We build small automation machines and are replacing the bought-in drives on our positioning axes. We need a two-phase hybrid stepper motor in two lengths, bare, without gearbox, brake or encoder; each machine finds its home position with its own switch.

1. Volume: 20,000 of each length a year. Mid-priced product: cost matters, but not at the expense of rated torque.
2. Steps of 1.8 degrees. Holding torque 3.0 N m at 5 A for the long motor and 2.1 N m at 4 A for the short one.
3. Usable up to 1,000 rpm from our two-phase current-controlled drivers, supply up to 48 V.
4. NEMA 24 metric face, 60 mm square. Our brackets have a 36 mm centring bore, 2 mm deep, and four M4 screws on a 50 mm square, put in from the motor's side.
5. Output shaft 8 mm h6, ending 22 mm from the mounting face, with a flat 15 mm long and 7.5 mm across for the coupling's set screw.
6. Shaft load 75 N across, 20 mm from the mounting face, together with 15 N pushing inward.
7. Body no longer than 95 mm (long) and 75 mm (short) behind the mounting face, free leads excepted. Leads leave one side near the rear, where 10 mm beyond the square is free.
8. Mass up to 1.7 kg and 1.3 kg.
9. Air from -20 to 50 °C, IP40. Both motors must hold at full current without time limit on a bracket that sheds heat at 1.5 K/W.
10. At least 250 mm of free lead, ending in a keyed four-way VH plug, 3.96 mm pitch, to fit our harness.
11. The maker is a general small-motor firm with machining, grinding, presswork, sheet metal, winding and painting, and suppliers for castings, forgings, extrusions, sintered parts, plastics, rubber, electronics and catalogue parts.

**Design reasoning**

## What the targets ask of the iron and the shaft

A step of 1.8° is 200 steps a turn. Two phases give four steps per tooth, so the rotor has 50 teeth. At 1,000 rpm the field alternates at 50 × 16.7 = 833 Hz, which calls for thin silicon steel sheet.

The side load acts 26.7 mm ahead of the front bearing's centre. In the short motor, with 53.9 mm between bearings, the front one carries 75 × 80.6 / 53.9 = 112 N, against a static rating of 1.37 kN. At the long motor's front bearing the 8 mm shaft sees 40 MPa in bending and 30 MPa in torsion, 65 MPa combined. Doubled for the notch at the bearing's shoulder, that is 130 MPa, under a fatigue limit of about 200 MPa. Stainless 303 yields above 200 MPa, so air-gap stiffness matters more than shaft strength.

## Two lengths from one set of parts

Both motors share bells, sheets, insulators, connection ring, cup and grommet. Only shaft, liners, screws, wire and label differ in kind; sheets, magnets and separators differ in number. The bodies are 11 + 64 + 10 = 85 mm and 11 + 47 + 10 = 68 mm. Filling the 95 mm limit would lengthen the long stack by 16%, adding steel and about 0.2 kg.

| Choice | Taken | Alternative | Why it loses |
|---|---|---|---|
| Outer wall | Bare painted stack | Stack in a 2 mm tube | In the same square, the yoke falls from 3.7 to 1.7 mm |
| Long rotor | Three magnets, six 8 mm cores | One magnet, two 24 mm cores | One 718 mm² magnet face feeds 1,032 mm² of tooth tips: 1.3 × 718 / 1,032 = 0.9 T on average, at best |
| Magnet direction | All one way, with separators | Alternating, without separators | Cannot be magnetised in the closed motor |
| Centring the bells | Registers in the stator bore | Tie screws alone | 0.2 mm of radial screw play exceeds the 0.075 mm air gap |
| Stator tooth pitch | 7° | 7.2°, as on the rotor | Leaves 2.0 mm between poles for a 1.9 mm winding needle |
| Lead joints | Ring-shaped board | Sleeved hand splices | Four loose splices per motor to fold into a room 8.5 mm deep |

## Getting 3.0 N m out of a 36 mm bore

The long rotor has 48 mm of core, the short one 36 mm. Rated torque means 3.0 / (2π × 0.0179² × 0.048) = 31 kPa of shear at the rotor's surface, and 29 kPa in the short motor. That is demanding, so iron gets priority over copper. The eight poles are 7 mm wide. The yoke is about 3.7 mm at the flats, just over half a pole, because each pole's flux splits two ways.

Each coil has 18 turns at 5 A or 20 turns at 4 A: 90 and 80 ampere-turns. The coil window is 4.8 mm, exactly five rows of the long motor's 0.96 mm enamelled wire.

Each magnet lies between two cores half a tooth apart. A flat on the shaft clocks every core. It lies 1.8° from the nearest tooth gap, so turning a core over shifts it 3.6°, half the 7.2° pitch. One sheet shape therefore serves both cores. The shaft is non-magnetic, so it does not short the magnets.

## Keeping 0.075 mm open

The bore is ground in the finished stack, and the rotor on its own shaft. Each bell's 36.03 mm register is a light press in the bore, and is turned in the same chucking as its 22 mm bearing seat.

The 608 bearings suit the 8 mm shaft. Their C3 clearance allows for the tight shaft fit and heat. A wave washer at the rear pushes the rotor forward with 30 N. Its rate is 30 / 0.86 = 35 N/mm, so a picked shim that holds its height within 0.1 mm keeps at least 26 N, more than the 15 N inward push.

Four M3 screws at 0.8 N m pull about 0.8 / (0.2 × 0.003) = 1.3 kN each. At a friction of 0.15 and a radius of 29 mm, the joint holds over 20 N m against 3.0. The screws enter from the front. Their heads sit 0.4 mm below the mounting face and add no length.

## Twenty watts through the flange

Each phase of the long motor has about 0.31 ohm, so cold loss is 2 × 5² × 0.31 = 15.5 W. Hot copper raises it to about 20 W. With 1.5 K/W in the bracket and an estimated 0.7 K/W from copper to iron, the winding settles near 50 + 20 × 2.2 = 94 °C. The short motor loses 11 W cold and runs cooler. Polyester liners rated for 130 °C leave 36 K for the path from stack to bracket, still to be worked out.

## Pieces, materials and processes

| Piece | Material | Process | What it asks of the shape |
|---|---|---|---|
| Bells | Aluminium A380 | Die-cast, turned, drilled; rear one tapped | 1° draft outside, 3° inside; hub cored out |
| Stator and rotor sheets | Electrical steel M400-50A, 0.5 mm | Progressive dies, interlocked; tips ground | Half-sheared pegs; pierced first sheet |
| Slot liners | PET film, 0.25 mm | Die-cut, creased | One constant section |
| Insulators | PA6-GF30 | Injection-moulded | Straight draw |
| Cup | PA6 | Injection-moulded | 0.6 mm wall, 3° draft |
| Grommet | EPDM | Rubber-moulded | Side core for the lead slot |
| Shafts | Stainless steel 303 | Turned, knurled, milled, ground | Centres at both ends |
| Separators | Aluminium 5052-H32 | Stamped | Plain flat ring |
| Connection ring | FR4, heavy copper | Etched board | Notches for lugs and lacing |
| Labels | PET | Die-cut | Self-adhesive |
| Magnets, bearings, washers, shims, screws, wire, twine, leads, plugs | – | Bought | – |

At 20,000 pairs a year, dies and moulds pay. The dies leave 0.1 mm for grinding on both sets of teeth. A rotor blank is therefore 36.05 mm across and cannot come from the stator's 35.8 mm slug, so it needs its own strip.

## Four leads out of a 10 mm bell

The winding ends and leads meet on a C-shaped board, staked on four unevenly placed lugs so that it fits one way only. Twine ties each pair of leads to the board and takes pulls off the solder. A nylon cup covers the joints. The leads leave through a rubber grommet in the rear bell's side. With no encoder or brake to drive, the rear face needs no shaft hole; only the four tapped screw holes run through it.

## Assembly and service

1. Grind the stack's bore; fit liners and insulators; wind, trickle with resin and cure.
2. Fit the ring with its leads and grommet, stake it, solder the winding ends, then add the cup.
3. Press on the rear bell.
4. Press cores, magnets and separators against the shaft's collar; bond, cure, grind; press on the bearings.
5. Lay in the picked shim and the wave washer, slide in the rotor, press on the front bell and tighten the screws crosswise.
6. Magnetise the closed motor, test it and label it.

Until the last step the rotor attracts no grinding dust. Afterwards an opened motor would, so the motor is replaced whole.

## Check against the brief

| Target | Verdict |
|---|---|
| Volume, cost | Processes suit the volume; not costed |
| 1.8° step | Met: 50 teeth, two phases |
| 3.0 and 2.1 N m | To be tested; estimated 3.1 and 2.1 at the widest ground gap |
| 1,000 rpm at up to 48 V | To be tested; about a third of holding torque expected there |
| Face, pilot, screws | Met: 36 mm pilot (0/−0.05) 1.6 mm high, for a 2 mm deep bore; 5.1 mm holes on 50 mm; 7 mm M4 heads clear the corner hollows |
| Shaft end | Met: 7.994 ± 0.003 mm, h6 being 7.991–8.000; 22 mm out, with the flat asked for |
| Shaft loads | Strength and preload met; running gap to be tested |
| Length, lead exit | Met: 85 and 68 mm of 95 and 75; leads can turn within 4 mm of the side, 10 being free |
| Mass | Estimated at about 1.4–1.5 and 1.0–1.1 kg; to be weighed |
| -20 to 50 °C, continuous hold | Estimated 94 °C in the long motor; to be tested. -20 °C not shown: the bearing grease must be specified for it |
| IP40 | To be tested; the shielded bearing closes the 11 mm shaft hole |
| Leads and plug | Met: 320 mm leads, about 300 free against 250; four-way VH plug |

Three weak spots remain. The short motor has almost no torque margin, and the long one 3%. Both torques must be worked out with warm magnets before release; a shortfall needs longer stacks and cores, for which 7 and 10 mm are left. Hot and side-loaded, the air gap may shrink to about 0.03 mm, and to half that in the worst motors. That worst case needs a full sum, magnetic pull included; if the gap closes, the shaft's 10 mm core seat must grow. Without a bracket, the long winding would reach about 130 °C, the liners' limit, so the current rating holds only for a mounted motor.

design.py (build123d, millimetres) builds the pieces and their assembly, and ends with product, the parts list, where each made piece names the folder of its shop programs. Its other words: bodies: what moves as one, the first standing still; joins: how the copies of a body hold; joints: a tree, each at 0 in the pose drawn; flexible: thin and springy; cables: drawn only; order: each copy with the way it comes from, and how far; show: about six seconds of the product at work; yearly: how many are made in a year; spec: the ratings, loads, sizes and flows of such a product; drives: what moves each axis; tolerances: datums, sizes and fits that matter, by piece. Part 1 of 2:

FILE: design.py
"""Two-phase hybrid stepper motors with a 60 mm flange, 1.8 degrees a step: the long one (3.0 N m, 5 A) and the short one (2.1 N m, 4 A).

A motor's own frame has z along the shaft, zero at the flange face, and the leads at +y.
Bells, insulators, liners, windings, cup and grommet have z = 0 at the stator's end face, and z points away from the stator.
"""
import math
from collections import namedtuple

from build123d import *


# ---- The two lengths
Motor = namedtuple("Motor", "name stack packs core wire rows label screw loop amps holding")
LONG = Motor("Long", stack=64, packs=3, core=8, wire=0.9, rows=(5, 4, 5, 4), label=(52, 25), screw=80, loop=15.5, amps=5, holding=3.0)
SHORT = Motor("Short", stack=47, packs=2, core=9, wire=0.8, rows=(5, 5, 5, 5), label=(40, 19), screw=60, loop=18, amps=4, holding=2.1)
SHORT_AT, SHORT_YAW = (-84.5, 70.5), 1

# ---- Mounting face: NEMA 24, metric
FRAME, FLANGE_T, FLANGE_R = 60, 7, 4
MOUNT_PITCH, MOUNT_D = 50, 5.1
PILOT_D, PILOT_H = 36, 1.6
UNDERCUT_W, UNDERCUT_H = 1, 0.2  # relief round the pilot's root
SHAFT_HOLE_D = 11
SHAFT_D, SHAFT_OUT = 8, 22

# ---- Outline of stator and bells
FRONT_L, REAR_L = 11, 10
HOLLOW, EAR_R, HOLLOW_R = 10, 3.5, 6  # corner hollows that clear the mounting screws
TIE_AT, TIE_D, TIE_HOLE_D, TIE_PITCH = (16, 27), 3, 3.4, 0.5
RECESS_W, RECESS_H = 7, 2.8  # the screw heads stay 0.4 under the mounting face
CHAMFER = 0.3

# ---- Die casting
DRAFT_OUT, DRAFT_IN, STOCK, CAST_R, EDGE_R = 1, 3, 0.4, 0.8, 0.5

# ---- Inside of both bells
REGISTER_D, REGISTER_H = 36.03, 1.5  # a light press in the stator's bore, which centres the bell without play
HUB_R, HUB_STEP = 18.3, 0.3
ROOM_R, FRONT_ROOM_H, REAR_ROOM_H = 28.4, 6.5, 8.5  # ring-shaped room for the coil ends
GROOVE_RS, GROOVE_H = (13.2, 16.3), 7  # cores out the hub
SEAT_H, RELIEF_D, FRONT_RELIEF_H, REAR_RELIEF_H = 7.8, 17.6, 9.4, 8.3
NOTCH_W, NOTCH_WALL, NOTCH_ROOM_W = 9.2, 2, 13  # lead notch, and the flat wall beside it

# ---- Stator lamination
SHEET = 0.5
STACK_LIMIT = 0.25  # plus or minus: the press stacks to height, and adds or drops a sheet as the strip runs thin or thick
LOCK_D, LOCK_H, LOCK_TIGHT = 1.5, 0.25, 0.02  # interlocks: half-sheared pegs, which the die presses into the pits of the next sheet
STATOR_LOCK_R, ROTOR_LOCK_R = 27, 12
BORE_D, POLES, POLE_W = 36, 8, 7
SHOE_R, YOKE_R, SLOT_R, OPENING_W = 20, 26.7, 0.8, 2.3  # pole and shoe are thick enough to carry the outer teeth's flux
POLE_TEETH, POLE_PITCH = 6, 7
TOOTH_W, TOOTH_H, TOOTH_FLANK, ROOT_R = 0.86, 0.7, 15, 0.3  # a tooth is 0.38 of the rotor's pitch

# ---- Rotor
AIR_GAP, ROTOR_TEETH = 0.075, 50
ROTOR_D = BORE_D - 2 * AIR_GAP
TIP_STOCK = 0.1  # left on the teeth by the dies; the bore is ground in the stack, and the rim on the finished rotor
RUN_OUT = 0.01  # of the ground rotor to its journals; the stack's bore is as straight, and twice this is allowed on its ends
CORE_SEAT_D, CORE_HOLE_D, COLLAR_D = 10, 9.95, 12
SEAT_FLAT, FLAT_TIGHT = 4.4, 0.02  # from the axis; this flat clocks every core
TOOTH_TURN = 90 / ROTOR_TEETH  # from the flat to the nearest gap, so that a core that is turned over stands half a tooth on
MAGNET_D, MAGNET_HOLE_D, MAGNET_T = 32, 10.5, 2.5  # magnets and separators slide over the knurl's crests
SEPARATOR_D, SEPARATOR_HOLE_D, SEPARATOR_T = 33, 10.5, 1.5
JOURNAL_D, OUTPUT_D, TAIL_OUT = 8.006, 7.994, 0.4  # within k6 under the bearings, and h6 outside
TIP_CHAMFER, CENTRE_D, CENTRE_ANGLE = 0.5, 2.4, 60
FLAT_L, FLAT_ACROSS, FLAT_TURN = 15, 7.5, -135

# ---- Bought parts
BEARING_D, BEARING_W, BEARING_INNER_D, BEARING_GAP = 22, 7, 12.5, 0.25  # 608
BALL_D, BALL_CIRCLE, BALL_PLAY = 3.97, 15.5, 0.01
WAVE_OD, WAVE_ID, WAVE_T, WAVE_H = 21.6, 17.8, 0.3, 1.2  # free height 2.06, 30 N as fitted
SHIM_OD, SHIM_ID, SHIM_T = 21.9, 16, 0.5  # DIN 988 16 x 22; picked for each motor from 0.1 to 1.2, so that the washer stands within 0.1 of its height
HEAD_D, HEAD_H, HEAD_RIM, CROSS_D, CROSS_W, CROSS_H = 5.6, 2.4, 1.1, 3.2, 0.7, 1.6  # ISO 7045 M3
PLUG_W, PLUG_L, PLUG_H, PLUG_PITCH = 15.8, 13, 6, 3.96  # JST VHR-4N

# ---- Slot liners and end insulators
LINER_T, LINER_PLAY, LINER_OUT = 0.25, 0.02, 0.5  # class B polyester film, which stands out of both ends of the stack
DRAFT_MOULD = 0.5
PLATE_T, PLATE_R, PLATE_RS = 1, 0.7, (18.7, 27.9)
WINDOW = (20.2, 25)  # along the pole, between the two walls that keep a coil's end
FRONT_WALL_H, REAR_WALL_H = 5.2, 6.2  # the rear walls carry the connection ring, 1.7 clear of the coils
WALL_WS, WALL_TOP_R = (10, 5), 19.1  # the inner wall's width at root and top; it leans away from the bell's hub
POST_WS, POST_T, POST_CHEEK, LEAD_POST_H = (6.4, 3.4), 1.2, 0.5, 4.2  # the outer post, which the wire hooks round; the leads pass over the top one
TONGUE_W, TONGUE_RS, TONGUE_H, TONGUE_NOTCH = 3.2, (25.3, 26.3), 3, (4, 0.3)  # a tongue centres the insulator in each slot, through a notch in the liner
GUIDE_T, GUIDE_H = 0.9, 5  # on each rear tongue a guide keeps the crossovers out of the needle's way
LUG_POLES, LUG_R, LUG_W, LUG_T = (1, 3, 4, 7), 19.2, 2, 0.9  # unevenly placed, so that the ring goes on one way only
STAKE_W, STAKE_T, STAKE_H = 3.4, 1.6, 0.5  # a lug's head, heat-staked over the ring

# ---- Windings
ENAMEL, FORMER_R, ROW_R, WIRE_BEND = 0.06, 0.75, 0.5, 1.2  # grade 1 solderable enamel adds 0.06 to the wire; 18 turns a pole in the long motor, 20 in the short one
FORMER_W = POLE_W + 2 * (LINER_PLAY + LINER_T)
START_Y, CROSSOVER_R, LEVEL, TAIL_H, DIP = 25.5, 26.8, 0.96, 7.5, 7
Phase = namedtuple("Phase", "name pole level")
PHASES = PHASE_A, PHASE_B = Phase("A", pole=4, level=0), Phase("B", pole=1, level=2)  # the first pole and lowest crossover of each; B is wound after A

# ---- Connection ring, cup and leads
RING_RS, RING_T, RING_OPENING, RING_PLAY = (19.1, 27.15), 0.8, 11.5, 0.15  # open by so many degrees to each side of the top, where the leads come in
WIRE_HOLE_D = 1.3  # for winding wire and for the leads' tinned strands, 1.0 across
WINDING_PAD_R = 25.75  # keeps the pads' copper clear of the ring's edge
LEAD_D, LEAD_PITCH, LEAD_BEND, LEAD_TURN_Y = 1.7, 1.75, 5.1, 27.5  # AWG 20, cross-linked PE, 150 C
LEAD_H = REAR_WALL_H - LEAD_D / 2
LEAD_PADS_AT = ((21.1, 29), (24.2, 26.5))  # radius and degrees from the top, of the inner and the outer lead on each side
LACING_AT, LACING_W, LACING_T, LACING_BITE = 18, 1.6, 0.4, 0.1  # two turns of flat twine tie each pair of leads to a neck of the ring
CUP_R, CUP_HOLE_R, CUP_T, CUP_H, CUP_CORNER = 28.15, 19.8, 0.6, 8.25, 1  # lower than its room, so that the bell seats on the stator

# ---- Grommet and label
GROMMET_W, GROMMET_L, GROMMET_T, GROMMET_R = 12, 11, 1, 3
MOUTH_W, MOUTH_L, MOUTH_R, MOUTH_H = 7.8, 4.8, 1.5, 5.9  # the lead slot flares, so that the leads bend gently
LIP_W, LIP_T, LIP_FROM, THROAT_H = 11.4, 1, 3.3, 1.45  # the throat squeezes the leads by 15%
LABEL_T, LABEL_R, LABEL_FROM = 0.1, 1.5, 0.7

BOTTOM = (Align.CENTER, Align.CENTER, Align.MIN)
TOP = (Align.CENTER, Align.CENTER, Align.MAX)


def slope(degrees):
    return math.tan(math.radians(degrees))


def turned(point, degrees):
    c, s = math.cos(math.radians(degrees)), math.sin(math.radians(degrees))
    return point[0] * c - point[1] * s, point[0] * s + point[1] * c


def polar(r, degrees):
    """So many degrees clockwise from +y."""
    return turned((0, r), -degrees)


def rounded_path(corners):
    """Straights and arcs along corners (point, radius). Each arc is (its start, its middle, its end); the first and last corner are the path's ends."""
    points, arcs = [Vector(point) for point, _ in corners], []
    for before, point, after, (_, radius) in zip(points, points[1:], points[2:], corners[1:]):
        back, on = (before - point).normalized(), (after - point).normalized()
        half = math.radians(back.get_angle(on)) / 2
        arcs.append((point + back * radius / math.tan(half), point + (back + on).normalized() * radius * (1 / math.sin(half) - 1), point + on * radius / math.tan(half)))
    return list(zip([points[0], *(arc[2] for arc in arcs)], [*(arc[0] for arc in arcs), points[-1]])), arcs


PITCH = 360 / POLES
STATOR_LOCKS = [polar(STATOR_LOCK_R, PITCH * k) for k in range(POLES)]  # one behind each pole
ROTOR_LOCKS = [polar(ROTOR_LOCK_R, 90 * k + 45) for k in range(4)]
FRONT_TIES = [turned(TIE_AT, 90 * k) for k in range(4)]  # a pinwheel, one beside each mounting hole
REAR_TIES = [(-x, y) for x, y in FRONT_TIES]
MOUNTS = [turned((MOUNT_PITCH / 2, MOUNT_PITCH / 2), 90 * k) for k in range(4)]


# ---- Sketches that several pieces share
def body_outline():
    """The square with four hollowed corners."""
    with BuildSketch() as outline:
        Rectangle(FRAME, FRAME - 2 * HOLLOW)
        Rectangle(FRAME - 2 * HOLLOW, FRAME)
        hollows = [v for v in outline.vertices() if abs(abs(v.X) - abs(v.Y)) < 0.01]
        ears = [v for v in outline.vertices() if v not in hollows]
        fillet(ears, EAR_R)
        fillet([v for v in outline.vertices() if abs(abs(v.X) - abs(v.Y)) < 0.01], HOLLOW_R)
    return outline.sketch


def half_section(points, rounded=(), radius=0):
    """A profile of (r, z) corners to revolve about z; the corners in rounded get the radius."""
    with BuildSketch(Plane.XZ) as section:
        Polygon(*points, align=None)
        if rounded:
            fillet([v for v in section.vertices() if any(math.dist((v.X, v.Y), p) < 0.01 for p in rounded)], radius)
    return section.sketch


def slot_outline(inset=0, radius=SLOT_R):
    """A winding slot about +y, between two poles, inset from the iron."""
    half = 180 / POLES
    flank = lambda y: y * slope(half) - (POLE_W / 2 + inset) / math.cos(math.radians(half))
    near, far = SHOE_R + inset, FRAME / 2
    with BuildSketch() as slot:
        Polygon((-flank(near), near), (flank(near), near), (flank(far), far), (-flank(far), far), align=None)
        Circle(YOKE_R - inset, mode=Mode.INTERSECT)
        if radius:
            fillet(slot.vertices(), radius)
    return slot.sketch


def tooth_gap(diameter, pitch, way):
    """The tapered gap between two teeth, at +y; way is 1 in a bore and -1 on a rim."""
    mouth = diameter / 2 * math.radians(pitch) - TOOTH_W
    lead = 0.5
    top, root = diameter / 2 - way * lead, diameter / 2 + way * TOOTH_H
    wide, narrow = mouth / 2 + lead * slope(TOOTH_FLANK), mouth / 2 - TOOTH_H * slope(TOOTH_FLANK)
    with BuildSketch() as gap:
        Polygon(*[(-wide, top), (wide, top), (narrow, root), (-narrow, root)][::way], align=None)
        fillet([v for v in gap.vertices() if abs(v.Y - root) < 0.01], ROOT_R)
    return gap.sketch


# ---- Bells
def bell_inside(casting, room_h, relief_h):
    """Adds the hub to a bell's blank, and cores out the coil room, the hub's groove and the bearing pocket."""
    tip, lean = -REGISTER_H - STOCK, slope(DRAFT_IN)
    hub = lambda z: HUB_R + (z - tip) * lean
    with BuildPart() as bell:
        add(casting)
        floor = [(ROOM_R - room_h * lean, room_h), (hub(room_h), room_h)]
        revolve(half_section([(0, tip), (ROOM_R - tip * lean, tip), floor[0], (0, room_h)], floor[:1], CAST_R), Axis.Z, mode=Mode.SUBTRACT)
        foot = [(0, tip), (HUB_R, tip), floor[1], (floor[1][0] + 1, room_h), (floor[1][0] + 1, room_h + 0.5), (0, room_h + 0.5)]
        revolve(half_section(foot, floor[1:], CAST_R), Axis.Z)
        rise = (GROOVE_H - tip) * lean
        floor = [(GROOVE_RS[1] - rise, GROOVE_H), (GROOVE_RS[0] + rise, GROOVE_H)]
        revolve(half_section([(GROOVE_RS[0], tip), (GROOVE_RS[1], tip), *floor], floor, CAST_R), Axis.Z, mode=Mode.SUBTRACT)
        mouth, shelf = BEARING_D / 2 - CHAMFER, SEAT_H - STOCK
        relief = [(RELIEF_D / 2, shelf), (RELIEF_D / 2 - (relief_h - shelf) * lean, relief_h)]
        corner = (mouth - (shelf - tip) * lean, shelf)
        revolve(half_section([(0, tip), (mouth, tip), corner, *relief, (0, relief_h)], [corner, relief[1]], CAST_R), Axis.Z, mode=Mode.SUBTRACT)
    return bell.part


def inside_cuts():
    """What one chucking turns off a bell's inside: stator face, register, hub face and the bearing seat for a 608."""
    r, seat, top = REGISTER_D / 2, BEARING_D / 2, -REGISTER_H
    return half_section([(0, top - 1), (FRAME, top - 1), (FRAME, 0), (ROOM_R - 2, 0), (ROOM_R - 2, HUB_STEP), (r, HUB_STEP), (r, top + CHAMFER), (r - CHAMFER, top),
                         (seat + CHAMFER, top), (seat, top + CHAMFER), (seat, SEAT_H), (0, SEAT_H)])


def screw_recesses():
    with BuildPart() as recesses:
        with BuildSketch(Plane.XY.offset(FRONT_L + 1)):
            with Locations([Rot(0, 0, 90 * k) * Pos(TIE_AT[0], TIE_AT[1] + RECESS_W / 2) for k in range(4)]):  # open to the edges
                SlotCenterToCenter(RECESS_W, RECESS_W + 2 * slope(DRAFT_IN), rotation=90)
        extrude(amount=-(RECESS_H + 1), taper=DRAFT_IN)
    return recesses.part


def front_casting():
    face = FRONT_L + STOCK
    with BuildPart() as flange_sides:
        with BuildSketch(Plane.XY.offset(face)):
            RectangleRounded(FRAME, FRAME, FLANGE_R)
        extrude(amount=-(face + STOCK))
        draft(flange_sides.faces().filter_by(Axis.Z, reverse=True), Plane.XY.offset(FRONT_L), -DRAFT_OUT)
    with BuildPart() as bell:
        with BuildSketch(Plane.XY.offset(face)):  # the neck
            add(body_outline())
        extrude(amount=-(face + STOCK))
        draft(bell.faces().filter_by(Axis.Z, reverse=True), Plane.XY.offset(FRONT_L), -DRAFT_OUT)
        with Locations((0, 0, face)):  # the flange, blended into the neck and then trimmed to its sides
            Box(FRAME + 10, FRAME + 10, FLANGE_T + STOCK, align=TOP)
        fillet(bell.faces().filter_by(Axis.Z).sort_by(Axis.Z)[1].inner_wires()[0].edges(), EDGE_R)
        add(flange_sides.part, mode=Mode.INTERSECT)
        with Locations((0, 0, face)):
            Cone(PILOT_D / 2 + STOCK + PILOT_H * slope(DRAFT_IN), PILOT_D / 2 + STOCK, PILOT_H, align=BOTTOM)
        add(screw_recesses(), mode=Mode.SUBTRACT)
    return bell_inside(bell.part, FRONT_ROOM_H, FRONT_RELIEF_H)


def make_front_bell():
    r, hole, face, top = PILOT_D / 2, SHAFT_HOLE_D / 2, FRONT_L, FRONT_L + PILOT_H
    with BuildPart() as bell:
        add(front_casting())
        revolve(inside_cuts(), Axis.Z, mode=Mode.SUBTRACT)
        revolve(half_section([(0, 0), (hole, 0), (hole, top), (r - CHAMFER, top), (r, top - CHAMFER), (r, face - UNDERCUT_H), (r + UNDERCUT_W, face - UNDERCUT_H),
                              (r + UNDERCUT_W, face), (FRAME, face), (FRAME, top + 1), (0, top + 1)]), Axis.Z, mode=Mode.SUBTRACT)
        with Locations([(x, y, face) for x, y in MOUNTS]):
            CounterSinkHole(MOUNT_D / 2, MOUNT_D / 2 + CHAMFER, FLANGE_T + 1, 90)
        with Locations([(x, y, face) for x, y in FRONT_TIES]):
            Hole(TIE_HOLE_D / 2)
    return bell.part


def lead_notch():
    """The notch in the rear bell's wall, and behind it the room for the grommet's lips."""
    lean = (REAR_ROOM_H + 1) * slope(DRAFT_IN)
    with BuildPart() as notch:
        for width, reach in ((NOTCH_W, FRAME / 2 + 2), (NOTCH_ROOM_W, FRAME / 2 - NOTCH_WALL)):
            with BuildSketch(Plane.XY.offset(-1)):
                with Locations((0, reach + lean)):
                    RectangleRounded(width + 2 * lean, 8, CAST_R + lean, align=(Align.CENTER, Align.MAX))
            extrude(amount=REAR_ROOM_H + 1, taper=DRAFT_IN)
    return notch.part


def rear_casting():
    with BuildPart() as blank:
        with BuildSketch(Plane.XY.offset(-STOCK)):
            add(body_outline())
        extrude(amount=REAR_L + STOCK)
        draft(blank.faces().filter_by(Axis.Z, reverse=True), Plane.XY, DRAFT_OUT)
        fillet(blank.edges().group_by(Axis.Z)[-1], EDGE_R)
    with BuildPart() as bell:
        add(bell_inside(blank.part, REAR_ROOM_H, REAR_RELIEF_H))
        add(lead_notch(), mode=Mode.SUBTRACT)
    return bell.part


def make_rear_bell():
    with BuildPart() as bell:
        add(rear_casting())
        revolve(inside_cuts(), Axis.Z, mode=Mode.SUBTRACT)
        with Locations([(x, y, REAR_L) for x, y in REAR_TIES]):
            Hole(TIE_D / 2)  # tapped M3
        with Locations([(x, y, 0) for x, y in REAR_TIES]):
            Cone(TIE_D / 2 + CHAMFER / 2, TIE_D / 2, CHAMFER / 2, align=BOTTOM, mode=Mode.SUBTRACT)
    return bell.part


# ---- Stator
def toothed_bore(stock=0):
    """The bore with the gaps between the pole teeth."""
    gaps = [360 / POLES * pole + POLE_PITCH * (k - (POLE_TEETH - 2) / 2) for pole in range(POLES) for k in range(POLE_TEETH - 1)]
    gap = tooth_gap(BORE_D, POLE_PITCH, 1)
    with BuildSketch() as bore:
        Circle(BORE_D / 2 - stock)
        with Locations([Rot(0, 0, angle) for angle in gaps]):
            add(gap)
    return bore.sketch


def open_slots():
    """The eight slots, each with its opening for the winding needle."""
    slot = slot_outline()
    with BuildSketch() as slots:
        with PolarLocations(0, POLES, 180 / POLES):
            add(slot)
            with Locations((0, BORE_D / 2 + 1)):
                Rectangle(OPENING_W, 4)
    return slots.sketch


def interlocked(outline, locks):
    """A sheet with a pit below and a peg above at each lock."""
    with BuildPart() as lamination:
        extrude(outline, amount=SHEET)
        with Locations(locks):
            Cylinder(LOCK_D / 2, LOCK_H, align=BOTTOM, mode=Mode.SUBTRACT)
        with Locations([(x, y, SHEET) for x, y in locks]):
            Cylinder((LOCK_D + LOCK_TIGHT) / 2, LOCK_H, align=BOTTOM)
    return lamination.part


def pierced(outline, locks):
    """The sheet that ends a stack: holes take its neighbour's pegs, and it parts this stack from the next in the die."""
    with BuildPart() as lamination:
        extrude(outline, amount=SHEET)
        with Locations(locks):
            Hole(LOCK_D / 2)
    return lamination.part


def stator_sheet():
    with BuildSketch() as sheet:
        add(body_outline())
        add(open_slots(), mode=Mode.SUBTRACT)
        add(toothed_bore(), mode=Mode.SUBTRACT)
        with Locations(FRONT_TIES + REAR_TIES):  # eight holes, so that the stack fits any way round
            Circle(TIE_HOLE_D / 2, mode=Mode.SUBTRACT)
    return sheet.sketch


def make_stator_lamination():
    return interlocked(stator_sheet(), STATOR_LOCKS)


def make_stator_end_lamination():
    return pierced(stator_sheet(), STATOR_LOCKS)


def slot_liner(motor):
    """Film, creased to the slot about +y and open toward the bore."""
    inset, (notch_w, notch_h) = LINER_PLAY + LINER_T, TONGUE_NOTCH
    with BuildPart() as liner:
        with BuildSketch(Plane.XY.offset(LINER_OUT)):
            add(slot_outline(LINER_PLAY, SLOT_R - LINER_PLAY))
            add(slot_outline(inset, SLOT_R - inset), mode=Mode.SUBTRACT)
            with Locations((0, SHOE_R)):
                Rectangle(OPENING_W, 2, mode=Mode.SUBTRACT)
        extrude(amount=-(motor.stack + 2 * LINER_OUT))
        with Locations((0, YOKE_R, LINER_OUT), (0, YOKE_R, -motor.stack - LINER_OUT)):
            Box(notch_w, 2, 2 * (LINER_OUT + notch_h), mode=Mode.SUBTRACT)
    return liner.part


def make_long_slot_liner():
    return slot_liner(LONG)


def make_short_slot_liner():
    return slot_liner(SHORT)


def upright(outline, high, taper=DRAFT_MOULD):
    """A drafted prism from z = 0, up or down."""
    with BuildPart() as prism:
        extrude(outline, amount=abs(high), dir=(0, 0, math.copysign(1, high)), taper=taper)
    return prism.part


def across(width, near, far):
    with BuildSketch() as oblong:
        with Locations((0, (near + far) / 2)):
            Rectangle(width, far - near)
    return oblong.sketch


def inner_wall(high):
    """Stands on the shoe of the pole at +y."""
    root, top = WALL_WS[0] / 2, WALL_WS[1] / 2
    back = lambda x: (SHOE_R - x * math.sin(math.radians(PITCH / 2))) / math.cos(math.radians(PITCH / 2))
    with BuildSketch() as shoe:
        side = [(root + 1, BORE_D / 2 - 1), (root + 1, back(root + 1)), ((back(0) - WINDOW[0]) / slope(PITCH / 2), WINDOW[0])]
        Polygon(*side, *[(-x, y) for x, y in side[::-1]], align=None)
    with BuildPart() as wall:
        with BuildSketch(Plane.XZ):
            side = [(root, 0), (root, PLATE_T), (top, high)]
            Polygon(*side, *[(-x, z) for x, z in side[::-1]], align=None)
        extrude(amount=-YOKE_R)
        add(upright(shoe.sketch, high), mode=Mode.INTERSECT)
        revolve(half_section([(0, 0), (PLATE_RS[0], 0), (PLATE_RS[0], PLATE_T), (WALL_TOP_R, high), (0, high)]), Axis.Z, mode=Mode.SUBTRACT)
    return wall.part


def outer_post(high):
    with BuildSketch() as foot:
        side = [(POST_WS[0] / 2, WINDOW[1]), (POST_WS[0] / 2, WINDOW[1] + POST_CHEEK), (POST_WS[1] / 2, WINDOW[1] + POST_T)]
        Polygon(*side, *[(-x, y) for x, y in side[::-1]], align=None)
    return upright(foot.sketch, high)


def end_insulator(wall_h, top_post_h):
    """The plate that covers one end of the poles, a wall and a post on each pole, and a tongue in each slot."""
    window, wall, post = slot_outline(radius=0), inner_wall(wall_h), outer_post(wall_h)
    with BuildPart() as insulator:
        with BuildSketch():
            Circle(PLATE_RS[1])
            Circle(PLATE_RS[0], mode=Mode.SUBTRACT)
            with PolarLocations(0, POLES, PITCH / 2):
                add(window, mode=Mode.SUBTRACT)
                add(across(OPENING_W, BORE_D / 2, SHOE_R + 1), mode=Mode.SUBTRACT)
        extrude(amount=PLATE_T)
        flanks = [e for e in insulator.edges().group_by(Axis.Z)[-1].filter_by(GeomType.LINE) if e.center().length > SHOE_R + 3]
        fillet(flanks, PLATE_R)  # the wire bends over these edges
        with PolarLocations(0, POLES):
            add(wall)
        with Locations([Rot(0, 0, -PITCH * pole) for pole in range(1, POLES)]):
            add(post)
        add(outer_post(top_post_h))
        with PolarLocations(0, POLES, PITCH / 2):
            add(upright(across(TONGUE_W, TONGUE_RS[0], YOKE_R + 0.5), PLATE_T, taper=0))
            add(upright(across(TONGUE_W, *TONGUE_RS), -TONGUE_H, taper=1.5))
    return insulator.part


def make_front_insulator():
    return end_insulator(FRONT_WALL_H, FRONT_WALL_H)


def rear_insulator(staked):
    """With the crossovers' guides and the lugs for the ring, which are moulded long and staked to heads once the ring is on."""
    long = RING_T + STAKE_W * STAKE_T * STAKE_H / (LUG_W * LUG_T)
    with BuildPart() as lug:
        extrude(Pos(0, 0, REAR_WALL_H) * across(LUG_W, LUG_R, LUG_R + LUG_T), amount=RING_T if staked else long)
        if staked:
            extrude(Pos(0, 0, REAR_WALL_H + RING_T) * across(STAKE_W, LUG_R, LUG_R + STAKE_T), amount=STAKE_H)
    with BuildPart() as insulator:
        add(end_insulator(REAR_WALL_H, LEAD_POST_H))
        with PolarLocations(0, POLES, PITCH / 2):
            add(upright(across(TONGUE_W, TONGUE_RS[0], TONGUE_RS[0] + GUIDE_T), GUIDE_H))
        with Locations([Rot(0, 0, -PITCH * pole) for pole in LUG_POLES]):
            add(lug.part)
    return insulator.part


def make_rear_insulator():
    return rear_insulator(staked=True)


def turns(motor):
    """Layer and row of each turn of a coil. The layers run inward and outward by turns, each in the grooves of the one below."""
    return [(layer, row + layer % 2 / 2) for layer, rows in enumerate(motor.rows) for row in range(rows)[::1 if layer % 2 else -1]]


def row_y(motor, row):
    return WINDOW[0] + (motor.wire + ENAMEL) * (row + 0.5)


def layer_lift(motor, layer):
    """From the former to the middle of a layer."""
    return (motor.wire + ENAMEL) * (0.5 + layer * math.sin(math.radians(60)))


def coil(motor):  # its turns are drawn as one bundle
    """Round the pole at +y, over the liners and both insulators. The layers cross along a flank, where the slot has room to spare."""
    pitch = motor.wire + ENAMEL
    build = layer_lift(motor, len(motor.rows) - 1) + pitch / 2
    with BuildPart() as bundle:
        with BuildSketch(Plane.XZ.offset(-WINDOW[0])):
            with Locations((0, -motor.stack / 2)):
                RectangleRounded(FORMER_W + 2 * build, motor.stack + 2 * (PLATE_T + build), FORMER_R + build)
                RectangleRounded(FORMER_W, motor.stack + 2 * PLATE_T, FORMER_R, mode=Mode.SUBTRACT)
        extrude(amount=WINDOW[0] - WINDOW[1])
        fillet(bundle.faces().filter_by(Axis.Y).edges(), ROW_R)
    return bundle.part


def crossover_z(phase, k):
    """Of the wire that leaves a phase's coil k; a hook lies above the wire that came in."""
    return PLATE_T + LEVEL * (phase.level + k % 2 + 0.5)


def links(motor, phase):
    """A phase is one wire: down from its hole in the ring, round every other pole in turn reversed, and back up to the ring.

    These are its five runs outside the coils, as corners (point, bend radius). Between the coils it passes outside the posts and guides.
    It hooks round the post of each reversed coil, and the last hook ties it off.
    """
    (_, first_row), *_, (last_layer, last_row) = turns(motor)
    start_x, finish = (FORMER_W + motor.wire + ENAMEL) / 2, (FORMER_W / 2 + layer_lift(motor, last_layer), row_y(motor, last_row))
    on_near, on_far, off_near, off_far, lead = -10, 18, -16, 4.3, 2.5  # degrees from a pole, where the wire joins and leaves the crossovers' circle
    runs = [[]]

    def put(point, bearing, radius=WIRE_BEND, sense=1):
        runs[-1].append(((*turned((sense * point[0], point[1]), -bearing), point[2]), radius))

    def crossover(first, last, z):
        half, end = (last - first) / 2 - lead, CROSSOVER_R / math.cos(math.radians(lead))
        put((0, end, z), first)
        put((0, CROSSOVER_R / math.cos(math.radians(half)), z), (first + last) / 2, CROSSOVER_R)
        put((0, end, z), last)

    z = TAIL_H
    for k in range(4):
        bearing, sense = PITCH * (phase.pole + 2 * k), -1 if k % 2 else 1
        for point in ((-start_x, START_Y, z), (-start_x, START_Y, -PLATE_T), (-start_x - ROW_R, row_y(motor, first_row - 1), -DIP)):
            put(point, bearing, sense=sense)
        z = crossover_z(phase, k)
        runs.append([])
        for point in ((*finish, -DIP), (*finish, z)):
            put(point, bearing, sense=sense)
        ahead = 2 * PITCH + (off_near if k % 2 else off_far) if k < 3 else off_far
        crossover(bearing + (on_near if k % 2 else on_far), bearing + ahead, z)
    put((start_x, START_Y, z), bearing)
    put((start_x, START_Y, TAIL_H), bearing)
    return runs


def link_path(corners):
    straights, arcs = rounded_path(corners)
    return Wire([*(Edge.make_line(*ends) for ends in straights), *(Edge.make_three_point_arc(*points) for points in arcs)])


def winding(motor, phase):
    bundle = coil(motor)
    with BuildPart() as wire:
        with Locations([Rot(0, 0, -PITCH * (phase.pole + 2 * k)) for k in range(4)]):
            add(bundle)
        for corners in links(motor, phase):
            (start, _), (ahead, _) = corners[:2]
            with BuildSketch(Plane(start, z_dir=Vector(ahead) - Vector(start))):
                Circle(motor.wire / 2)
            sweep(path=link_path(corners))
    return wire.part


def make_long_winding_a():
    return winding(LONG, PHASE_A)


def make_long_winding_b():
    return winding(LONG, PHASE_B)


def make_short_winding_a():
    return winding(SHORT, PHASE_A)


def make_short_winding_b():
    return winding(SHORT, PHASE_B)


def winding_pads(phase):
    """Where a phase's start and finish pass the connection ring, which serves both motors."""
    runs = links(LONG, phase)
    return [polar(WINDING_PAD_R, math.degrees(math.atan2(x, y))) for (x, y, _), _ in (runs[0][0], runs[-1][-1])]


def lead_lane(outer):
    """The radius at which the inner or outer lead of a side runs under the ring, after its bend from the grommet."""
    return math.hypot(1.5 * LEAD_PITCH + LEAD_BEND, LEAD_TURN_Y) - LEAD_BEND - (0 if outer else LEAD_PITCH)


LEADS = [(-1, True), (-1, False), (1, False), (1, True)]  # leads 1 to 4: the side, and whether it is the outer one
LEAD_PADS = [polar(LEAD_PADS_AT[outer][0], side * LEAD_PADS_AT[outer][1]) for side, outer in LEADS]
NECK_RS = (lead_lane(False) - LEAD_D / 2, lead_lane(True) + LEAD_D / 2)


def ring_outline():
    with BuildSketch() as outline:
        Circle(RING_RS[1])
        Circle(RING_RS[0], mode=Mode.SUBTRACT)
        Polygon((0, 0), polar(FRAME, RING_OPENING), polar(FRAME, -RING_OPENING), align=None, mode=Mode.SUBTRACT)
        with Locations([Rot(0, 0, -PITCH * pole) * Pos(0, LUG_R + LUG_T + RING_PLAY) for pole in LUG_POLES]):  # notches for the insulator's lugs
            RectangleRounded(LUG_W + 2 * RING_PLAY, 3, 0.5, align=(Align.CENTER, Align.MAX), mode=Mode.SUBTRACT)
        with Locations([Rot(0, 0, side * LACING_AT) * Pos(0, r) for side in (-1, 1) for r in (NECK_RS[0] - 2, NECK_RS[1] + 2)]):  # necks for the lacing
            RectangleRounded(LACING_W + 0.4, 4, 0.5, mode=Mode.SUBTRACT)
    return outline.sketch


def make_connection_ring():
    with BuildPart() as ring:
        with BuildSketch():
            add(ring_outline())
            with Locations([*LEAD_PADS, *(pad for phase in PHASES for pad in winding_pads(phase))]):
                Circle(WIRE_HOLE_D / 2, mode=Mode.SUBTRACT)
        extrude(amount=RING_T)
    return ring.part


def make_lacing():  # both turns as one band, without the knot
    """Round the ring's neck at +y and the two leads under it; z = 0 is the ring's underside."""
    wide, high = NECK_RS[1] - NECK_RS[0], RING_T + LEAD_D - LACING_BITE
    with BuildPart() as band:
        with BuildSketch(Plane.YZ) as section:
            with Locations((sum(NECK_RS) / 2, RING_T - high / 2)):
                Rectangle(wide + 2 * LACING_T, high + 2 * LACING_T)
                fillet(section.vertices().group_by(Axis.Y)[-1], LACING_T)
                fillet(section.vertices().group_by(Axis.Y)[0], LEAD_D / 2 + LACING_T)
                Rectangle(wide, high, mode=Mode.SUBTRACT)
            fillet(section.face().inner_wires()[0].vertices().group_by(Axis.Y)[0], LEAD_D / 2)
        extrude(amount=LACING_W / 2, both=True)
    return band.part


def cup_hollow():
    """The cup's inside, and its notch for the grommet."""
    under = CUP_H - CUP_T
    corner = (CUP_R - CUP_T - (under - PLATE_T) * slope(DRAFT_IN), under)
    with BuildPart() as hollow:
        revolve(half_section([(0, PLATE_T), (CUP_R - CUP_T, PLATE_T), corner, (0, under)], [corner], CUP_CORNER - CUP_T), Axis.Z)
        with BuildSketch(Plane.XY.offset(PLATE_T)):
            with Locations((0, CUP_R)):
                Rectangle(LIP_W + 0.2 + 2 * CUP_H * slope(DRAFT_IN), 5)
        extrude(amount=CUP_H - PLATE_T, taper=DRAFT_IN)
    return hollow.part


def make_insulating_cup():  # stands on the rear insulator's rim
    corner = (CUP_R - (CUP_H - PLATE_T) * slope(DRAFT_IN), CUP_H)
    with BuildPart() as cup:
        revolve(half_section([(CUP_HOLE_R, PLATE_T), (CUP_R, PLATE_T), corner, (CUP_HOLE_R, CUP_H)], [corner], CUP_CORNER), Axis.Z)
        add(cup_hollow(), mode=Mode.SUBTRACT)
    return cup.part


def lead_slot():
    """Closes round the four leads between the grommet's lips, and flares toward the plate."""
    with BuildPart() as slot:
        for depth in (NOTCH_WALL + LIP_T, NOTCH_WALL):
            with BuildSketch(Plane.XZ.offset(depth - FRAME / 2)):
                with Locations((0, LEAD_H)):
                    RectangleRounded(4 * LEAD_PITCH, THROAT_H, 0.5)
        with BuildSketch(Plane.XZ.offset(-FRAME / 2 - GROMMET_T)):
            with Locations((0, MOUTH_H)):
                RectangleRounded(MOUTH_W, MOUTH_L, MOUTH_R)
        loft(ruled=True)
    return slot.part


def make_grommet():
    mouth = NOTCH_W / 2 + REAR_ROOM_H * slope(DRAFT_IN)
    with BuildPart() as grommet:
        with BuildSketch(Plane.XZ.offset(-FRAME / 2)) as plate:  # the plate outside
            with Locations((0, REAR_L)):
                Rectangle(GROMMET_W, GROMMET_L, align=(Align.CENTER, Align.MAX))
            fillet(plate.vertices().group_by(Axis.Y)[-1], GROMMET_R)
            fillet(plate.vertices().group_by(Axis.Y)[0], 0.5)
        extrude(amount=-GROMMET_T)
        with BuildSketch(Plane.XZ.offset(-FRAME / 2)):  # the neck, which fills the bell's notch
            Polygon((-mouth, 0), (mouth, 0), (NOTCH_W / 2, REAR_ROOM_H), (-NOTCH_W / 2, REAR_ROOM_H), align=None)
        extrude(amount=NOTCH_WALL)
        with BuildSketch(Plane.XY.offset(LIP_FROM)):  # the lips behind the bell's wall, above phase A's crossovers
            with Locations((0, FRAME / 2 - NOTCH_WALL)):
                Rectangle(LIP_W, LIP_T, align=(Align.CENTER, Align.MAX))
        extrude(amount=REAR_ROOM_H - LIP_FROM)
        add(lead_slot(), mode=Mode.SUBTRACT)
    return grommet.part


def label(motor):
    with BuildPart() as sticker:
        with BuildSketch():
            RectangleRounded(*motor.label, LABEL_R)
        extrude(amount=LABEL_T)
    return sticker.part


def make_long_label():
    return label(LONG)


def make_short_label():
    return label(SHORT)


# ---- Rotor
def rotor_outline(stock=0):
    gap = tooth_gap(ROTOR_D, 360 / ROTOR_TEETH, -1)
    with BuildSketch() as outline:
        Circle(ROTOR_D / 2 + stock)
        with PolarLocations(0, ROTOR_TEETH, TOOTH_TURN):
            add(gap, mode=Mode.SUBTRACT)
    return outline.sketch


def core_hole():
    with BuildSketch() as hole:
        Circle(CORE_HOLE_D / 2)
        add(across(CORE_HOLE_D, SEAT_FLAT - FLAT_TIGHT, CORE_HOLE_D), mode=Mode.SUBTRACT)
    return hole.sketch


def rotor_sheet():
    with BuildSketch() as sheet:
        add(rotor_outline())
        add(core_hole(), mode=Mode.SUBTRACT)
    return sheet.sketch


def make_rotor_lamination():
    return interlocked(rotor_sheet(), ROTOR_LOCKS)


def make_rotor_end_lamination():
    return pierced(rotor_sheet(), ROTOR_LOCKS)


def flat_ring(outside, hole, thick):
    with BuildPart() as ring:
        Cylinder(outside / 2, thick, align=BOTTOM)
        Hole(hole / 2)
    return ring.part


def make_separator():
    return flat_ring(SEPARATOR_D, SEPARATOR_HOLE_D, SEPARATOR_T)


def make_magnet():
    with BuildPart() as magnet:
        add(flat_ring(MAGNET_D, MAGNET_HOLE_D, MAGNET_T))
        chamfer(magnet.edges().filter_by(GeomType.CIRCLE), CHAMFER)
    return magnet.part


def rotor_length(motor):
    return motor.packs * (2 * motor.core + MAGNET_T) + (motor.packs - 1) * SEPARATOR_T


Stations = namedtuple("Stations", "journal collar cores shoulder end")


def stations(motor):
    """Along the shaft from the flange face: where the front journal, the collar, the core seat and the rear journal begin, and the rear end."""
    collar = -FRONT_L + SEAT_H - BEARING_W
    spare = motor.stack - 2 * REGISTER_H - rotor_length(motor)
    cores = -FRONT_L - REGISTER_H - round(spare / 3, 1)  # most of the spare length lies behind the rotor, where the cores' heights add up
    shoulder = -FRONT_L - motor.stack - (SEAT_H - SHIM_T - WAVE_H - BEARING_W)
    return Stations(collar + BEARING_W + 1, collar, cores, shoulder, shoulder - BEARING_W - TAIL_OUT)


def shaft(motor):
    at, c = stations(motor), CHAMFER
    out, journal, collar, seat = OUTPUT_D / 2, JOURNAL_D / 2, COLLAR_D / 2, CORE_SEAT_D / 2
    centre = CENTRE_D / 2 / slope(CENTRE_ANGLE / 2)
    with BuildPart() as part:
        revolve(half_section([(0, SHAFT_OUT - centre), (CENTRE_D / 2, SHAFT_OUT), (out - TIP_CHAMFER, SHAFT_OUT), (out, SHAFT_OUT - TIP_CHAMFER),
                              (out, at.journal), (journal, at.journal), (journal, at.collar), (collar, at.collar), (collar, at.cores),
                              (seat, at.cores), (seat, at.shoulder + c), (seat - c, at.shoulder),  # the knurl under the cores is drawn plain
                              (journal, at.shoulder), (journal, at.end + c), (journal - c, at.end), (CENTRE_D / 2, at.end), (0, at.end + centre)]), Axis.Z)
        with Locations((0, FLAT_ACROSS - SHAFT_D / 2, SHAFT_OUT)):  # flat for a set screw
            Box(SHAFT_D, 1, FLAT_L, align=(Align.CENTER, Align.MIN, Align.MAX), mode=Mode.SUBTRACT)
        with Locations((0, SEAT_FLAT, at.cores)):  # flat that clocks the cores
            Box(CORE_SEAT_D, 1, at.cores - at.shoulder, align=(Align.CENTER, Align.MIN, Align.MAX), mode=Mode.SUBTRACT)
    return part.part


def make_long_shaft():
    return shaft(LONG)


def make_short_shaft():
    return shaft(SHORT)


def rotor_stack(motor):
    """The cores, magnets and separators on the core seat, from the collar back; each is a list of its pieces' kinds and places.

    A core's pierced end sheet always faces its magnet. So the two cores of a pack lie opposite ways up on the flat, half a tooth apart.
    """
    count = round(motor.core / SHEET)
    core = lambda place: [("Rotor lamination" if k else "Rotor end lamination", place * Pos(0, 0, -SHEET * (k + 1))) for k in range(count)]
    stack = []
    for pack in range(motor.packs):
        front = stations(motor).cores - pack * (2 * motor.core + MAGNET_T + SEPARATOR_T)
        magnet = Pos(0, 0, front - motor.core - MAGNET_T)
        if pack:
            stack.append([("Separator", Pos(0, 0, front))])
        stack += [core(Pos(0, 0, front - motor.core) * Rot(0, 180, 0)), [("Magnet", magnet)], core(magnet)]
    return stack


# ---- Standard parts
def make_bearing_inner_ring():
    with BuildPart() as ring:
        add(flat_ring(BEARING_INNER_D, SHAFT_D, BEARING_W))
        with Locations((0, 0, BEARING_W / 2)):
            Torus(BALL_CIRCLE / 2, BALL_D / 2 + BALL_PLAY, mode=Mode.SUBTRACT)
    return ring.part


def make_bearing_outer_ring():  # with its shields, and the row of balls as one bead
    with BuildPart() as ring:
        add(flat_ring(BEARING_D, BEARING_INNER_D + 2 * BEARING_GAP, BEARING_W))
        chamfer(ring.edges().filter_by(GeomType.CIRCLE).group_by(SortBy.RADIUS)[-1], CHAMFER)
        with Locations((0, 0, BEARING_W / 2)):
            Torus(BALL_CIRCLE / 2, BALL_D / 2)
    return ring.part


def make_wave_washer():
    wave, turns = (WAVE_H - WAVE_T) / 2, [math.radians(10 * k) for k in range(36)]
    rims = [Edge.make_spline([(d / 2 * math.cos(a), d / 2 * math.sin(a), wave + wave * math.cos(3 * a)) for a in turns], periodic=True) for d in (WAVE_ID, WAVE_OD)]
    with BuildPart() as washer:
        extrude(Face.make_surface_from_curves(*rims), amount=WAVE_T, dir=(0, 0, 1))
    return washer.part


def make_shim():
    return flat_ring(SHIM_OD, SHIM_ID, SHIM_T)


def tie_screw(motor):
    with BuildPart() as screw:
        with BuildSketch(Plane.XZ):
            with BuildLine():
                Polyline((CROSS_D / 2, HEAD_H), (0, HEAD_H), (0, -motor.screw), (TIE_D / 2 - CHAMFER, -motor.screw), (TIE_D / 2, CHAMFER - motor.screw),
                         (TIE_D / 2, 0), (HEAD_D / 2, 0), (HEAD_D / 2, HEAD_RIM))
                TangentArc((HEAD_D / 2, HEAD_RIM), (CROSS_D / 2, HEAD_H), tangent=(0, 1))
            make_face()
        revolve(axis=Axis.Z)
        for plane in (Plane.XZ, Plane.YZ):  # cross recess
            with BuildSketch(plane):
                Polygon((-CROSS_W / 2, HEAD_H - CROSS_H), (CROSS_W / 2, HEAD_H - CROSS_H), (CROSS_D / 2, HEAD_H + 0.1), (-CROSS_D / 2, HEAD_H + 0.1), align=None)
            extrude(amount=CROSS_W / 2, both=True, mode=Mode.SUBTRACT)
    return screw.part


def make_long_tie_screw():
    return tie_screw(LONG)


def make_short_tie_screw():
    return tie_screw(SHORT)


def make_plug():
    """Lies on z = 0; the leads enter at x = 0."""
    with BuildPart() as plug:
        Box(PLUG_L, PLUG_W, PLUG_H, align=(Align.MIN, Align.CENTER, Align.MIN))
        with BuildSketch(Plane.XZ):  # latch, which also keys it
            Polygon((1, PLUG_H + 2), (6, PLUG_H + 2), (6, PLUG_H), (8, PLUG_H), (8, PLUG_H + 2), (PLUG_L, PLUG_H + 2), (PLUG_L, PLUG_H + 3), (1, PLUG_H + 3.5), align=None)
        extrude(amount=PLUG_PITCH, both=True)
        with Locations([(0, PLUG_PITCH * (k - 1.5), PLUG_H / 2) for k in range(4)]):
            Box(6, 2.8, 3.4, mode=Mode.SUBTRACT)
        with Locations([(PLUG_L, PLUG_PITCH * (k - 1.5), PLUG_H / 2) for k in range(4)]):
            Box(14, 1.4, 1.4, mode=Mode.SUBTRACT)
    return plug.part


# ---- Places
MOTORS = (LONG, SHORT)
PLUG_AT = (32, 22)  # to the right of the axis, and behind the hanging leads; these are 320 long as sold


def flange(motor):
    lying = Pos(0, 0, FRAME / 2) * Rot(90, 0, 0)
    return lying if motor is LONG else Pos(*SHORT_AT) * Rot(0, 0, SHORT_YAW) * lying


def front(motor):
    return flange(motor) * Pos(0, 0, -FRONT_L)


def rear(motor):
    return front(motor) * Pos(0, 0, -motor.stack) * Rot(0, 180, 0)


def sheets(motor):
    return [front(motor) * Pos(0, 0, -SHEET * (k + 1)) for k in range(round(motor.stack / SHEET))]


def rotor(motor):
    return flange(motor) * Rot(0, 0, FLAT_TURN)


def on_rotors(kind):
    return [rotor(motor) * place for motor in MOTORS for unit in rotor_stack(motor) for name, place in unit if name == kind]


def bearings(motor):
    return [flange(motor) * Pos(0, 0, z) for z in (stations(motor).collar, stations(motor).shoulder - BEARING_W)]


def slots(motor):
    return [rear(motor) * Rot(0, 0, PITCH * (k + 0.5)) for k in range(POLES)]


def ring_place(motor):
    return rear(motor) * Pos(0, 0, REAR_WALL_H)


def screws(motor):
    return [flange(motor) * Pos(x, y, -RECESS_H) * Rot(0, 0, 25) for x, y in FRONT_TIES]


def label_place(motor):
    return front(motor) * Pos(-FRAME / 2, 0, -LABEL_FROM - motor.label[0] / 2) * Rot(0, -90, 0)


def plug_place(motor):
    return rear(motor) * Plane((-PLUG_AT[0], -FRAME / 2, motor.loop + PLUG_AT[1]), x_dir=(-1, 0, 0), z_dir=(0, 1, 0)).location


def lead_way(motor, k):
    """Lead k, from under its pad through the lacing and the grommet, over the rear bell and along the floor into the plug."""
    (side, outer), x, floor = LEADS[k], LEAD_PITCH * (k - 1.5), LEAD_D / 2 - FRAME / 2
    sweep_r, run, pad, laced = PLUG_AT[1] / 2, motor.loop + PLUG_AT[1], LEAD_PADS[k], polar(lead_lane(outer), side * LACING_AT)
    way = [((*pad, LEAD_H), (laced[0] - pad[0], laced[1] - pad[1], 0)), ((*laced, LEAD_H), (*turned((-side, 0), -side * LACING_AT), 0)),
           ((x, LEAD_TURN_Y, LEAD_H), (0, 1, 0)), ((x, LEAD_TURN_Y + LEAD_BEND, LEAD_H + LEAD_BEND), (0, 0, 1)),
           ((x, LEAD_TURN_Y + LEAD_BEND - (motor.loop - LEAD_H - LEAD_BEND), motor.loop), (0, -1, 0)), ((x, floor + sweep_r, motor.loop), (0, -1, 0)),
           ((x, floor, motor.loop + sweep_r), (0, 0, 1)), ((-sweep_r, floor, run + x), (-1, 0, 0)),
           ((-PLUG_AT[0] - 2, PLUG_H / 2 - FRAME / 2, run + x * PLUG_PITCH / LEAD_PITCH), (-1, 0, 0))]
    frame = Plane(rear(motor))
    return [["frame", list(frame.from_local_coords(point)), list((frame.from_local_coords(heading) - frame.origin).normalized())] for point, heading in way]

if __name__ == "__main__":
    front_bell, rear_bell, stator_lamination, stator_end = make_front_bell(), make_rear_bell(), make_stator_lamination(), make_stator_end_lamination()
    long_liner, short_liner, front_end, rear_end = make_long_slot_liner(), make_short_slot_liner(), make_front_insulator(), make_rear_insulator()
    ring, lacing, cup, grommet, plug = make_connection_ring(), make_lacing(), make_insulating_cup(), make_grommet(), make_plug()
    rotor_lamination, rotor_end, magnet, separator = make_rotor_lamination(), make_rotor_end_lamination(), make_magnet(), make_separator()
    inner_ring, outer_ring, wave_washer, shim = make_bearing_inner_ring(), make_bearing_outer_ring(), make_wave_washer(), make_shim()
    long_screw, short_screw = make_long_tie_screw(), make_short_tie_screw()
    assembly = Compound(children=[
        *[front(motor) * front_bell for motor in MOTORS],  # Front bell
        *[rear(motor) * rear_bell for motor in MOTORS],  # Rear bell
        *[sheets(motor)[0] * stator_end for motor in MOTORS],  # Stator end lamination
        *[place * stator_lamination for motor in MOTORS for place in sheets(motor)[1:]],  # Stator lamination
        *[place * long_liner for place in slots(LONG)],  # Long slot liner
        *[place * short_liner for place in slots(SHORT)],  # Short slot liner
        *[front(motor) * front_end for motor in MOTORS],  # Front insulator
        *[rear(motor) * rear_end for motor in MOTORS],  # Rear insulator
        rear(LONG) * make_long_winding_a(),  # Long winding A-1
        rear(LONG) * make_long_winding_b(),  # Long winding B-1
        rear(SHORT) * make_short_winding_a(),  # Short winding A-1
        rear(SHORT) * make_short_winding_b(),  # Short winding B-1
        *[ring_place(motor) * ring for motor in MOTORS],  # Connection ring
        *[ring_place(motor) * Rot(0, 0, side * LACING_AT) * lacing for motor in MOTORS for side in (-1, 1)],  # Lacing
        *[rear(motor) * cup for motor in MOTORS],  # Insulating cup
        *[rear(motor) * grommet for motor in MOTORS],  # Grommet
        rotor(LONG) * make_long_shaft(),  # Long shaft-1
        rotor(SHORT) * make_short_shaft(),  # Short shaft-1
        *[place * rotor_end for place in on_rotors("Rotor end lamination")],  # Rotor end lamination
        *[place * rotor_lamination for place in on_rotors("Rotor lamination")],  # Rotor lamination
        *[place * magnet for place in on_rotors("Magnet")],  # Magnet
        *[place * separator for place in on_rotors("Separator")],  # Separator
        *[place * inner_ring for motor in MOTORS for place in bearings(motor)],  # Bearing inner ring
        *[place * outer_ring for motor in MOTORS for place in bearings(motor)],  # Bearing outer ring
        *[rear(motor) * Pos(0, 0, SEAT_H - SHIM_T - WAVE_H) * wave_washer for motor in MOTORS],  # Wave washer
        *[rear(motor) * Pos(0, 0, SEAT_H - SHIM_T) * shim for motor in MOTORS],  # Shim
        *[place * long_screw for place in screws(LONG)],  # Long tie screw
        *[place * short_screw for place in screws(SHORT)],  # Short tie screw
        label_place(LONG) * make_long_label(),  # Long label-1
        label_place(SHORT) * make_short_label(),  # Short label-1
        *[plug_place(motor) * plug for motor in MOTORS],  # Lead plug
    ])


# ---- How the pieces go together
def copies(piece, count, first=1):
    return [f"{piece}-{first + k}" for k in range(count)]


def names(motor):
    """The copies that belong to one motor; "units" are its rotor's cores, magnets and separators."""
    n, before = MOTORS.index(motor), MOTORS[:MOTORS.index(motor)]
    kinds, units = [kind for other in before for unit in rotor_stack(other) for kind, _ in unit], []
    for unit in rotor_stack(motor):
        units.append([])
        for kind, _ in unit:
            kinds.append(kind)
            units[-1].append(f"{kind}-{kinds.count(kind)}")
    own = {piece: f"{piece}-{n + 1}" for piece in ("Front bell", "Rear bell", "Front insulator", "Rear insulator", "Connection ring", "Insulating cup", "Grommet",
                                                   "Wave washer", "Shim", "Lead plug")}
    plain = copies("Stator lamination", len(sheets(motor)) - 1, 1 + sum(len(sheets(other)) - 1 for other in before))
    return own | {"sheets": [f"Stator end lamination-{n + 1}", *plain], "units": units, "stack": [copy for unit in units for copy in unit],
                  "liners": copies(f"{motor.name} slot liner", POLES), "windings": [f"{motor.name} winding {phase.name}-1" for phase in PHASES],
                  "lacings": copies("Lacing", 2, 2 * n + 1), "screws": copies(f"{motor.name} tie screw", 4),
                  "inner rings": copies("Bearing inner ring", 2, 2 * n + 1), "outer rings": copies("Bearing outer ring", 2, 2 * n + 1),
                  "shaft": f"{motor.name} shaft-1", "label": f"{motor.name} label-1"}


def joins(motor):
    own = names(motor)
    units, ring = own["units"], own["Connection ring"]
    cores, magnets, separators = units[::2], units[1::4], units[3::4]
    return [*[[a, b, "crimp"] for stack in (own["sheets"], *cores) for a, b in zip(stack, stack[1:])],  # the interlocks, clinched in the die
            *[[copy, own["shaft"], "press"] for core in cores for copy in core],
            *[[magnet, core[0], "glue"] for k, (magnet,) in enumerate(magnets) for core in cores[2 * k:2 * k + 2]],  # heat-cured epoxy
            *[[separator, core[-1], "glue"] for k, (separator,) in enumerate(separators) for core in cores[2 * k + 1:2 * k + 3]],
            *[[copy, own["shaft"], "press"] for copy in own["inner rings"]],
            [own["Front bell"], own["sheets"][1], "press"], [own["Rear bell"], own["sheets"][-2], "press"],  # the registers
            *[[copy, own[end], "linked"] for copy in own["windings"] for end in ("Front insulator", "Rear insulator")],  # wound round both
            *[[own["windings"][0], liner, "glue"] for liner in own["liners"]],  # by the trickled resin, which bonds phase B likewise and is not drawn
            [own["Rear insulator"], ring, "stake"], *[[copy, ring, "solder"] for copy in own["windings"]], *[[copy, ring, "tie"] for copy in own["lacings"]],
            [own["label"], own["sheets"][len(own["sheets"]) // 2], "glue"]]  # it sticks to every sheet under it


def order(motor):
    """Stator stack and rotor cores come interlocked out of their dies, and are handled whole from there on.

    The stack is painted and its bore ground before it is lined. Once wound, it is trickled with resin and cured, so that no turn can chafe.
    The rotor is cured and ground before its bearings go on.
    The leads are threaded through the grommet, soldered into the ring and laced to it; ring and grommet then go on together,
    the lugs are staked, and the four winding ends are soldered from above. The shim is picked from the gauged lengths of stack and rotor.
    The screws are tightened crosswise to 0.8 N m, and the closed motor is then magnetised, all magnets one way.
    """
    own, axis = names(motor), Plane(flange(motor))
    ahead, behind, length = axis.z_dir, -axis.z_dir, motor.stack + 45
    put = lambda copies, way, travel: {"put": copies, "from": list(way), "travel": travel}
    group = lambda name, *steps: {"group": f"{motor.name.lower()} {name}", "steps": list(steps)}
    whole = lambda name: [f"@{motor.name.lower()} {name}"]
    die_stack = lambda name, stack, way: group(name, {"put": stack[:1]}, *[put([copy], way, 5) for copy in stack[1:]])
    return [die_stack("stack", own["sheets"], behind),
            *[die_stack(f"core {k + 1}", core, behind if k % 2 else ahead) for k, core in enumerate(own["units"][::2])],
            group("lead set", {"put": [own["Connection ring"]]}, *[{"put": [copy], "in_place": "tied"} for copy in own["lacings"]]),
            group("stator", {"put": whole("stack")}, put(own["liners"], behind, length), put([own["Front insulator"]], ahead, 10), put([own["Rear insulator"]], behind, 10),
                  *[{"put": [copy], "in_place": "wound"} for copy in own["windings"]],
                  put(whole("lead set"), behind, 15), put([own["Grommet"]], behind, 15), put([own["Insulating cup"]], behind, 15),
                  put([own["Rear bell"]], behind, 20), put([own["Shim"]], ahead, length), put([own["Wave washer"]], ahead, length)),
            group("rotor", {"put": [own["shaft"]]}, *[put(unit if k % 2 else whole(f"core {k // 2 + 1}"), behind, length) for k, unit in enumerate(own["units"])],
                  put([own["inner rings"][0], own["outer rings"][0]], ahead, 40), put([own["inner rings"][1], own["outer rings"][1]], behind, 15)),
            put(whole("stator"), (0, 0, 1), 80), put(whole("rotor"), ahead, length), put([own["Front bell"]], ahead, 45), put(own["screws"], ahead, motor.screw + 5),
            put([own["label"]], -axis.x_dir, 5), put([own["Lead plug"]], (0, 0, 1), 20)]


def made(folder, material, finish, **more):
    return {"folder": folder, "material": material, "finish": finish, **more}


def bought_screw(motor):
    return {"bought": f"cross-recessed pan head through-screw M{TIE_D} x {motor.screw}, 8.8, with thread lock", "material": "steel", "finish": "zinc steel",
            "threads": [{"male": True, "d": TIE_D, "pitch": TIE_PITCH, "from": [0, 0, 19 - motor.screw], "to": [0, 0, -motor.screw]}]}


def spooled_wire(motor, phase):
    straight = 2 * (motor.stack + 2 * PLATE_T + FORMER_W) - 8 * FORMER_R
    length = 4 * sum(straight + 2 * math.pi * (FORMER_R + layer_lift(motor, layer)) for layer, _ in turns(motor)) + sum(link_path(run).length for run in links(motor, phase))
    return {"bought": f"enamelled copper wire {motor.wire}, IEC 60317-20, grade 1, solderable, 155 C, {length / 1000:.1f} m", "material": "copper", "finish": "copper",
            "grams": round(length * math.pi * motor.wire ** 2 / 4 * 0.00896, 1)}


def shaft_loads(motor):
    """75 N across the shaft, 20 from the flange; 15 N along it; and the holding torque."""
    axis, copy = Plane(flange(motor)), names(motor)["shaft"]
    at = list(axis.from_local_coords((0, 0, 20)))
    return [{"on": copy, "newtons": 75, "way": [0, 0, -1], "at": at}, {"on": copy, "newtons": 15, "way": list(-axis.z_dir), "at": at},
            {"joint": f"{motor.name.lower()} shaft", "newton_metres": motor.holding}]


def bell_tolerances(*more):
    register, seat = [REGISTER_D / 2, 0, -REGISTER_H / 2], [BEARING_D / 2, 0, SEAT_H / 2]
    return {"general": "ISO 2768-mK", "datums": [[ROOM_R + 1, 0, 0], register],
            "features": [{"at": register, "size": "js6"}, {"at": seat, "size": "H6", "position": 0.02, "ra": 0.8}, {"at": [RELIEF_D / 2 + 1, 0, SEAT_H], "place": 0.03}, *more]}


def shaft_tolerances(motor):  # the output end is ground with the front journal, to the same band
    at = stations(motor)
    front_journal, rear_journal = [[JOURNAL_D / 2, 0, z + BEARING_W / 2] for z in (at.collar, at.shoulder - BEARING_W)]
    return {"general": "ISO 2768-mK", "datums": [[COLLAR_D / 2 - 1, 0, at.collar], front_journal],
            "features": [{"at": front_journal, "size": "js5", "ra": 0.4}, {"at": rear_journal, "size": "js5", "position": RUN_OUT, "ra": 0.4},
                         {"at": [JOURNAL_D / 2 + CHAMFER, 0, at.shoulder], "place": 0.1}, {"at": [0, SEAT_FLAT, (at.cores + at.shoulder) / 2], "place": 0.02}]}


def tooth_tolerances(face_r, diameter, angle, size):
    """The ground tips, on which the air gap depends. They are gauged on the whole stack or rotor, which is also held to STACK_LIMIT and RUN_OUT."""
    tip = [*turned((diameter / 2, 0), angle), SHEET / 2]
    return {"general": "ISO 2768-mK", "datums": [[face_r, 0, 0], tip], "features": [{"at": tip, "size": size}]}


LEAD_COLOURS = {LONG: ["#b8283c", "#cfe0cf", "#b8283c", "#2fa866"], SHORT: ["#2fa866", "#b8283c", "#7fb392", "#b8283c"]}

product = {
    "name": "Hybrid stepper motors, NEMA 24, long and short",
    "yearly": 20000,
    "pieces": {
        "Front bell": made("front_bell", "aluminium A380", "aluminium"),
        "Rear bell": made("rear_bell", "aluminium A380", "aluminium", threads=[{"male": False, "d": TIE_D, "pitch": TIE_PITCH, "from": [x, y, 0], "to": [x, y, REAR_L]} for x, y in REAR_TIES]),
        "Stator lamination": made("stator_lamination", "electrical steel M400-50A", "black paint"),  # only the stack's outside is painted
        "Stator end lamination": made("stator_end_lamination", "electrical steel M400-50A", "black paint"),
        "Long slot liner": made("long_slot_liner", "PET", "#e4e6dc plastic", flexible=True),
        "Short slot liner": made("short_slot_liner", "PET", "#e4e6dc plastic", flexible=True),
        "Front insulator": made("front_insulator", "PA6-GF30", "white plastic"),
        "Rear insulator": made("rear_insulator", "PA6-GF30", "white plastic", set=True),
        "Connection ring": made("connection_ring", "FR4", "green plastic"),
        "Insulating cup": made("insulating_cup", "PA6", "#e4e6dc plastic"),
        "Grommet": made("grommet", "rubber EPDM", "black rubber"),
        "Long shaft": made("long_shaft", "stainless steel 303", "stainless steel"),
        "Short shaft": made("short_shaft", "stainless steel 303", "stainless steel"),
        "Rotor lamination": made("rotor_lamination", "electrical steel M400-50A", "steel"),
        "Rotor end lamination": made("rotor_end_lamination", "electrical steel M400-50A", "steel"),
        "Separator": made("separator", "aluminium 5052-H32", "aluminium"),
        "Long label": made("long_label", "PET", "white plastic"),
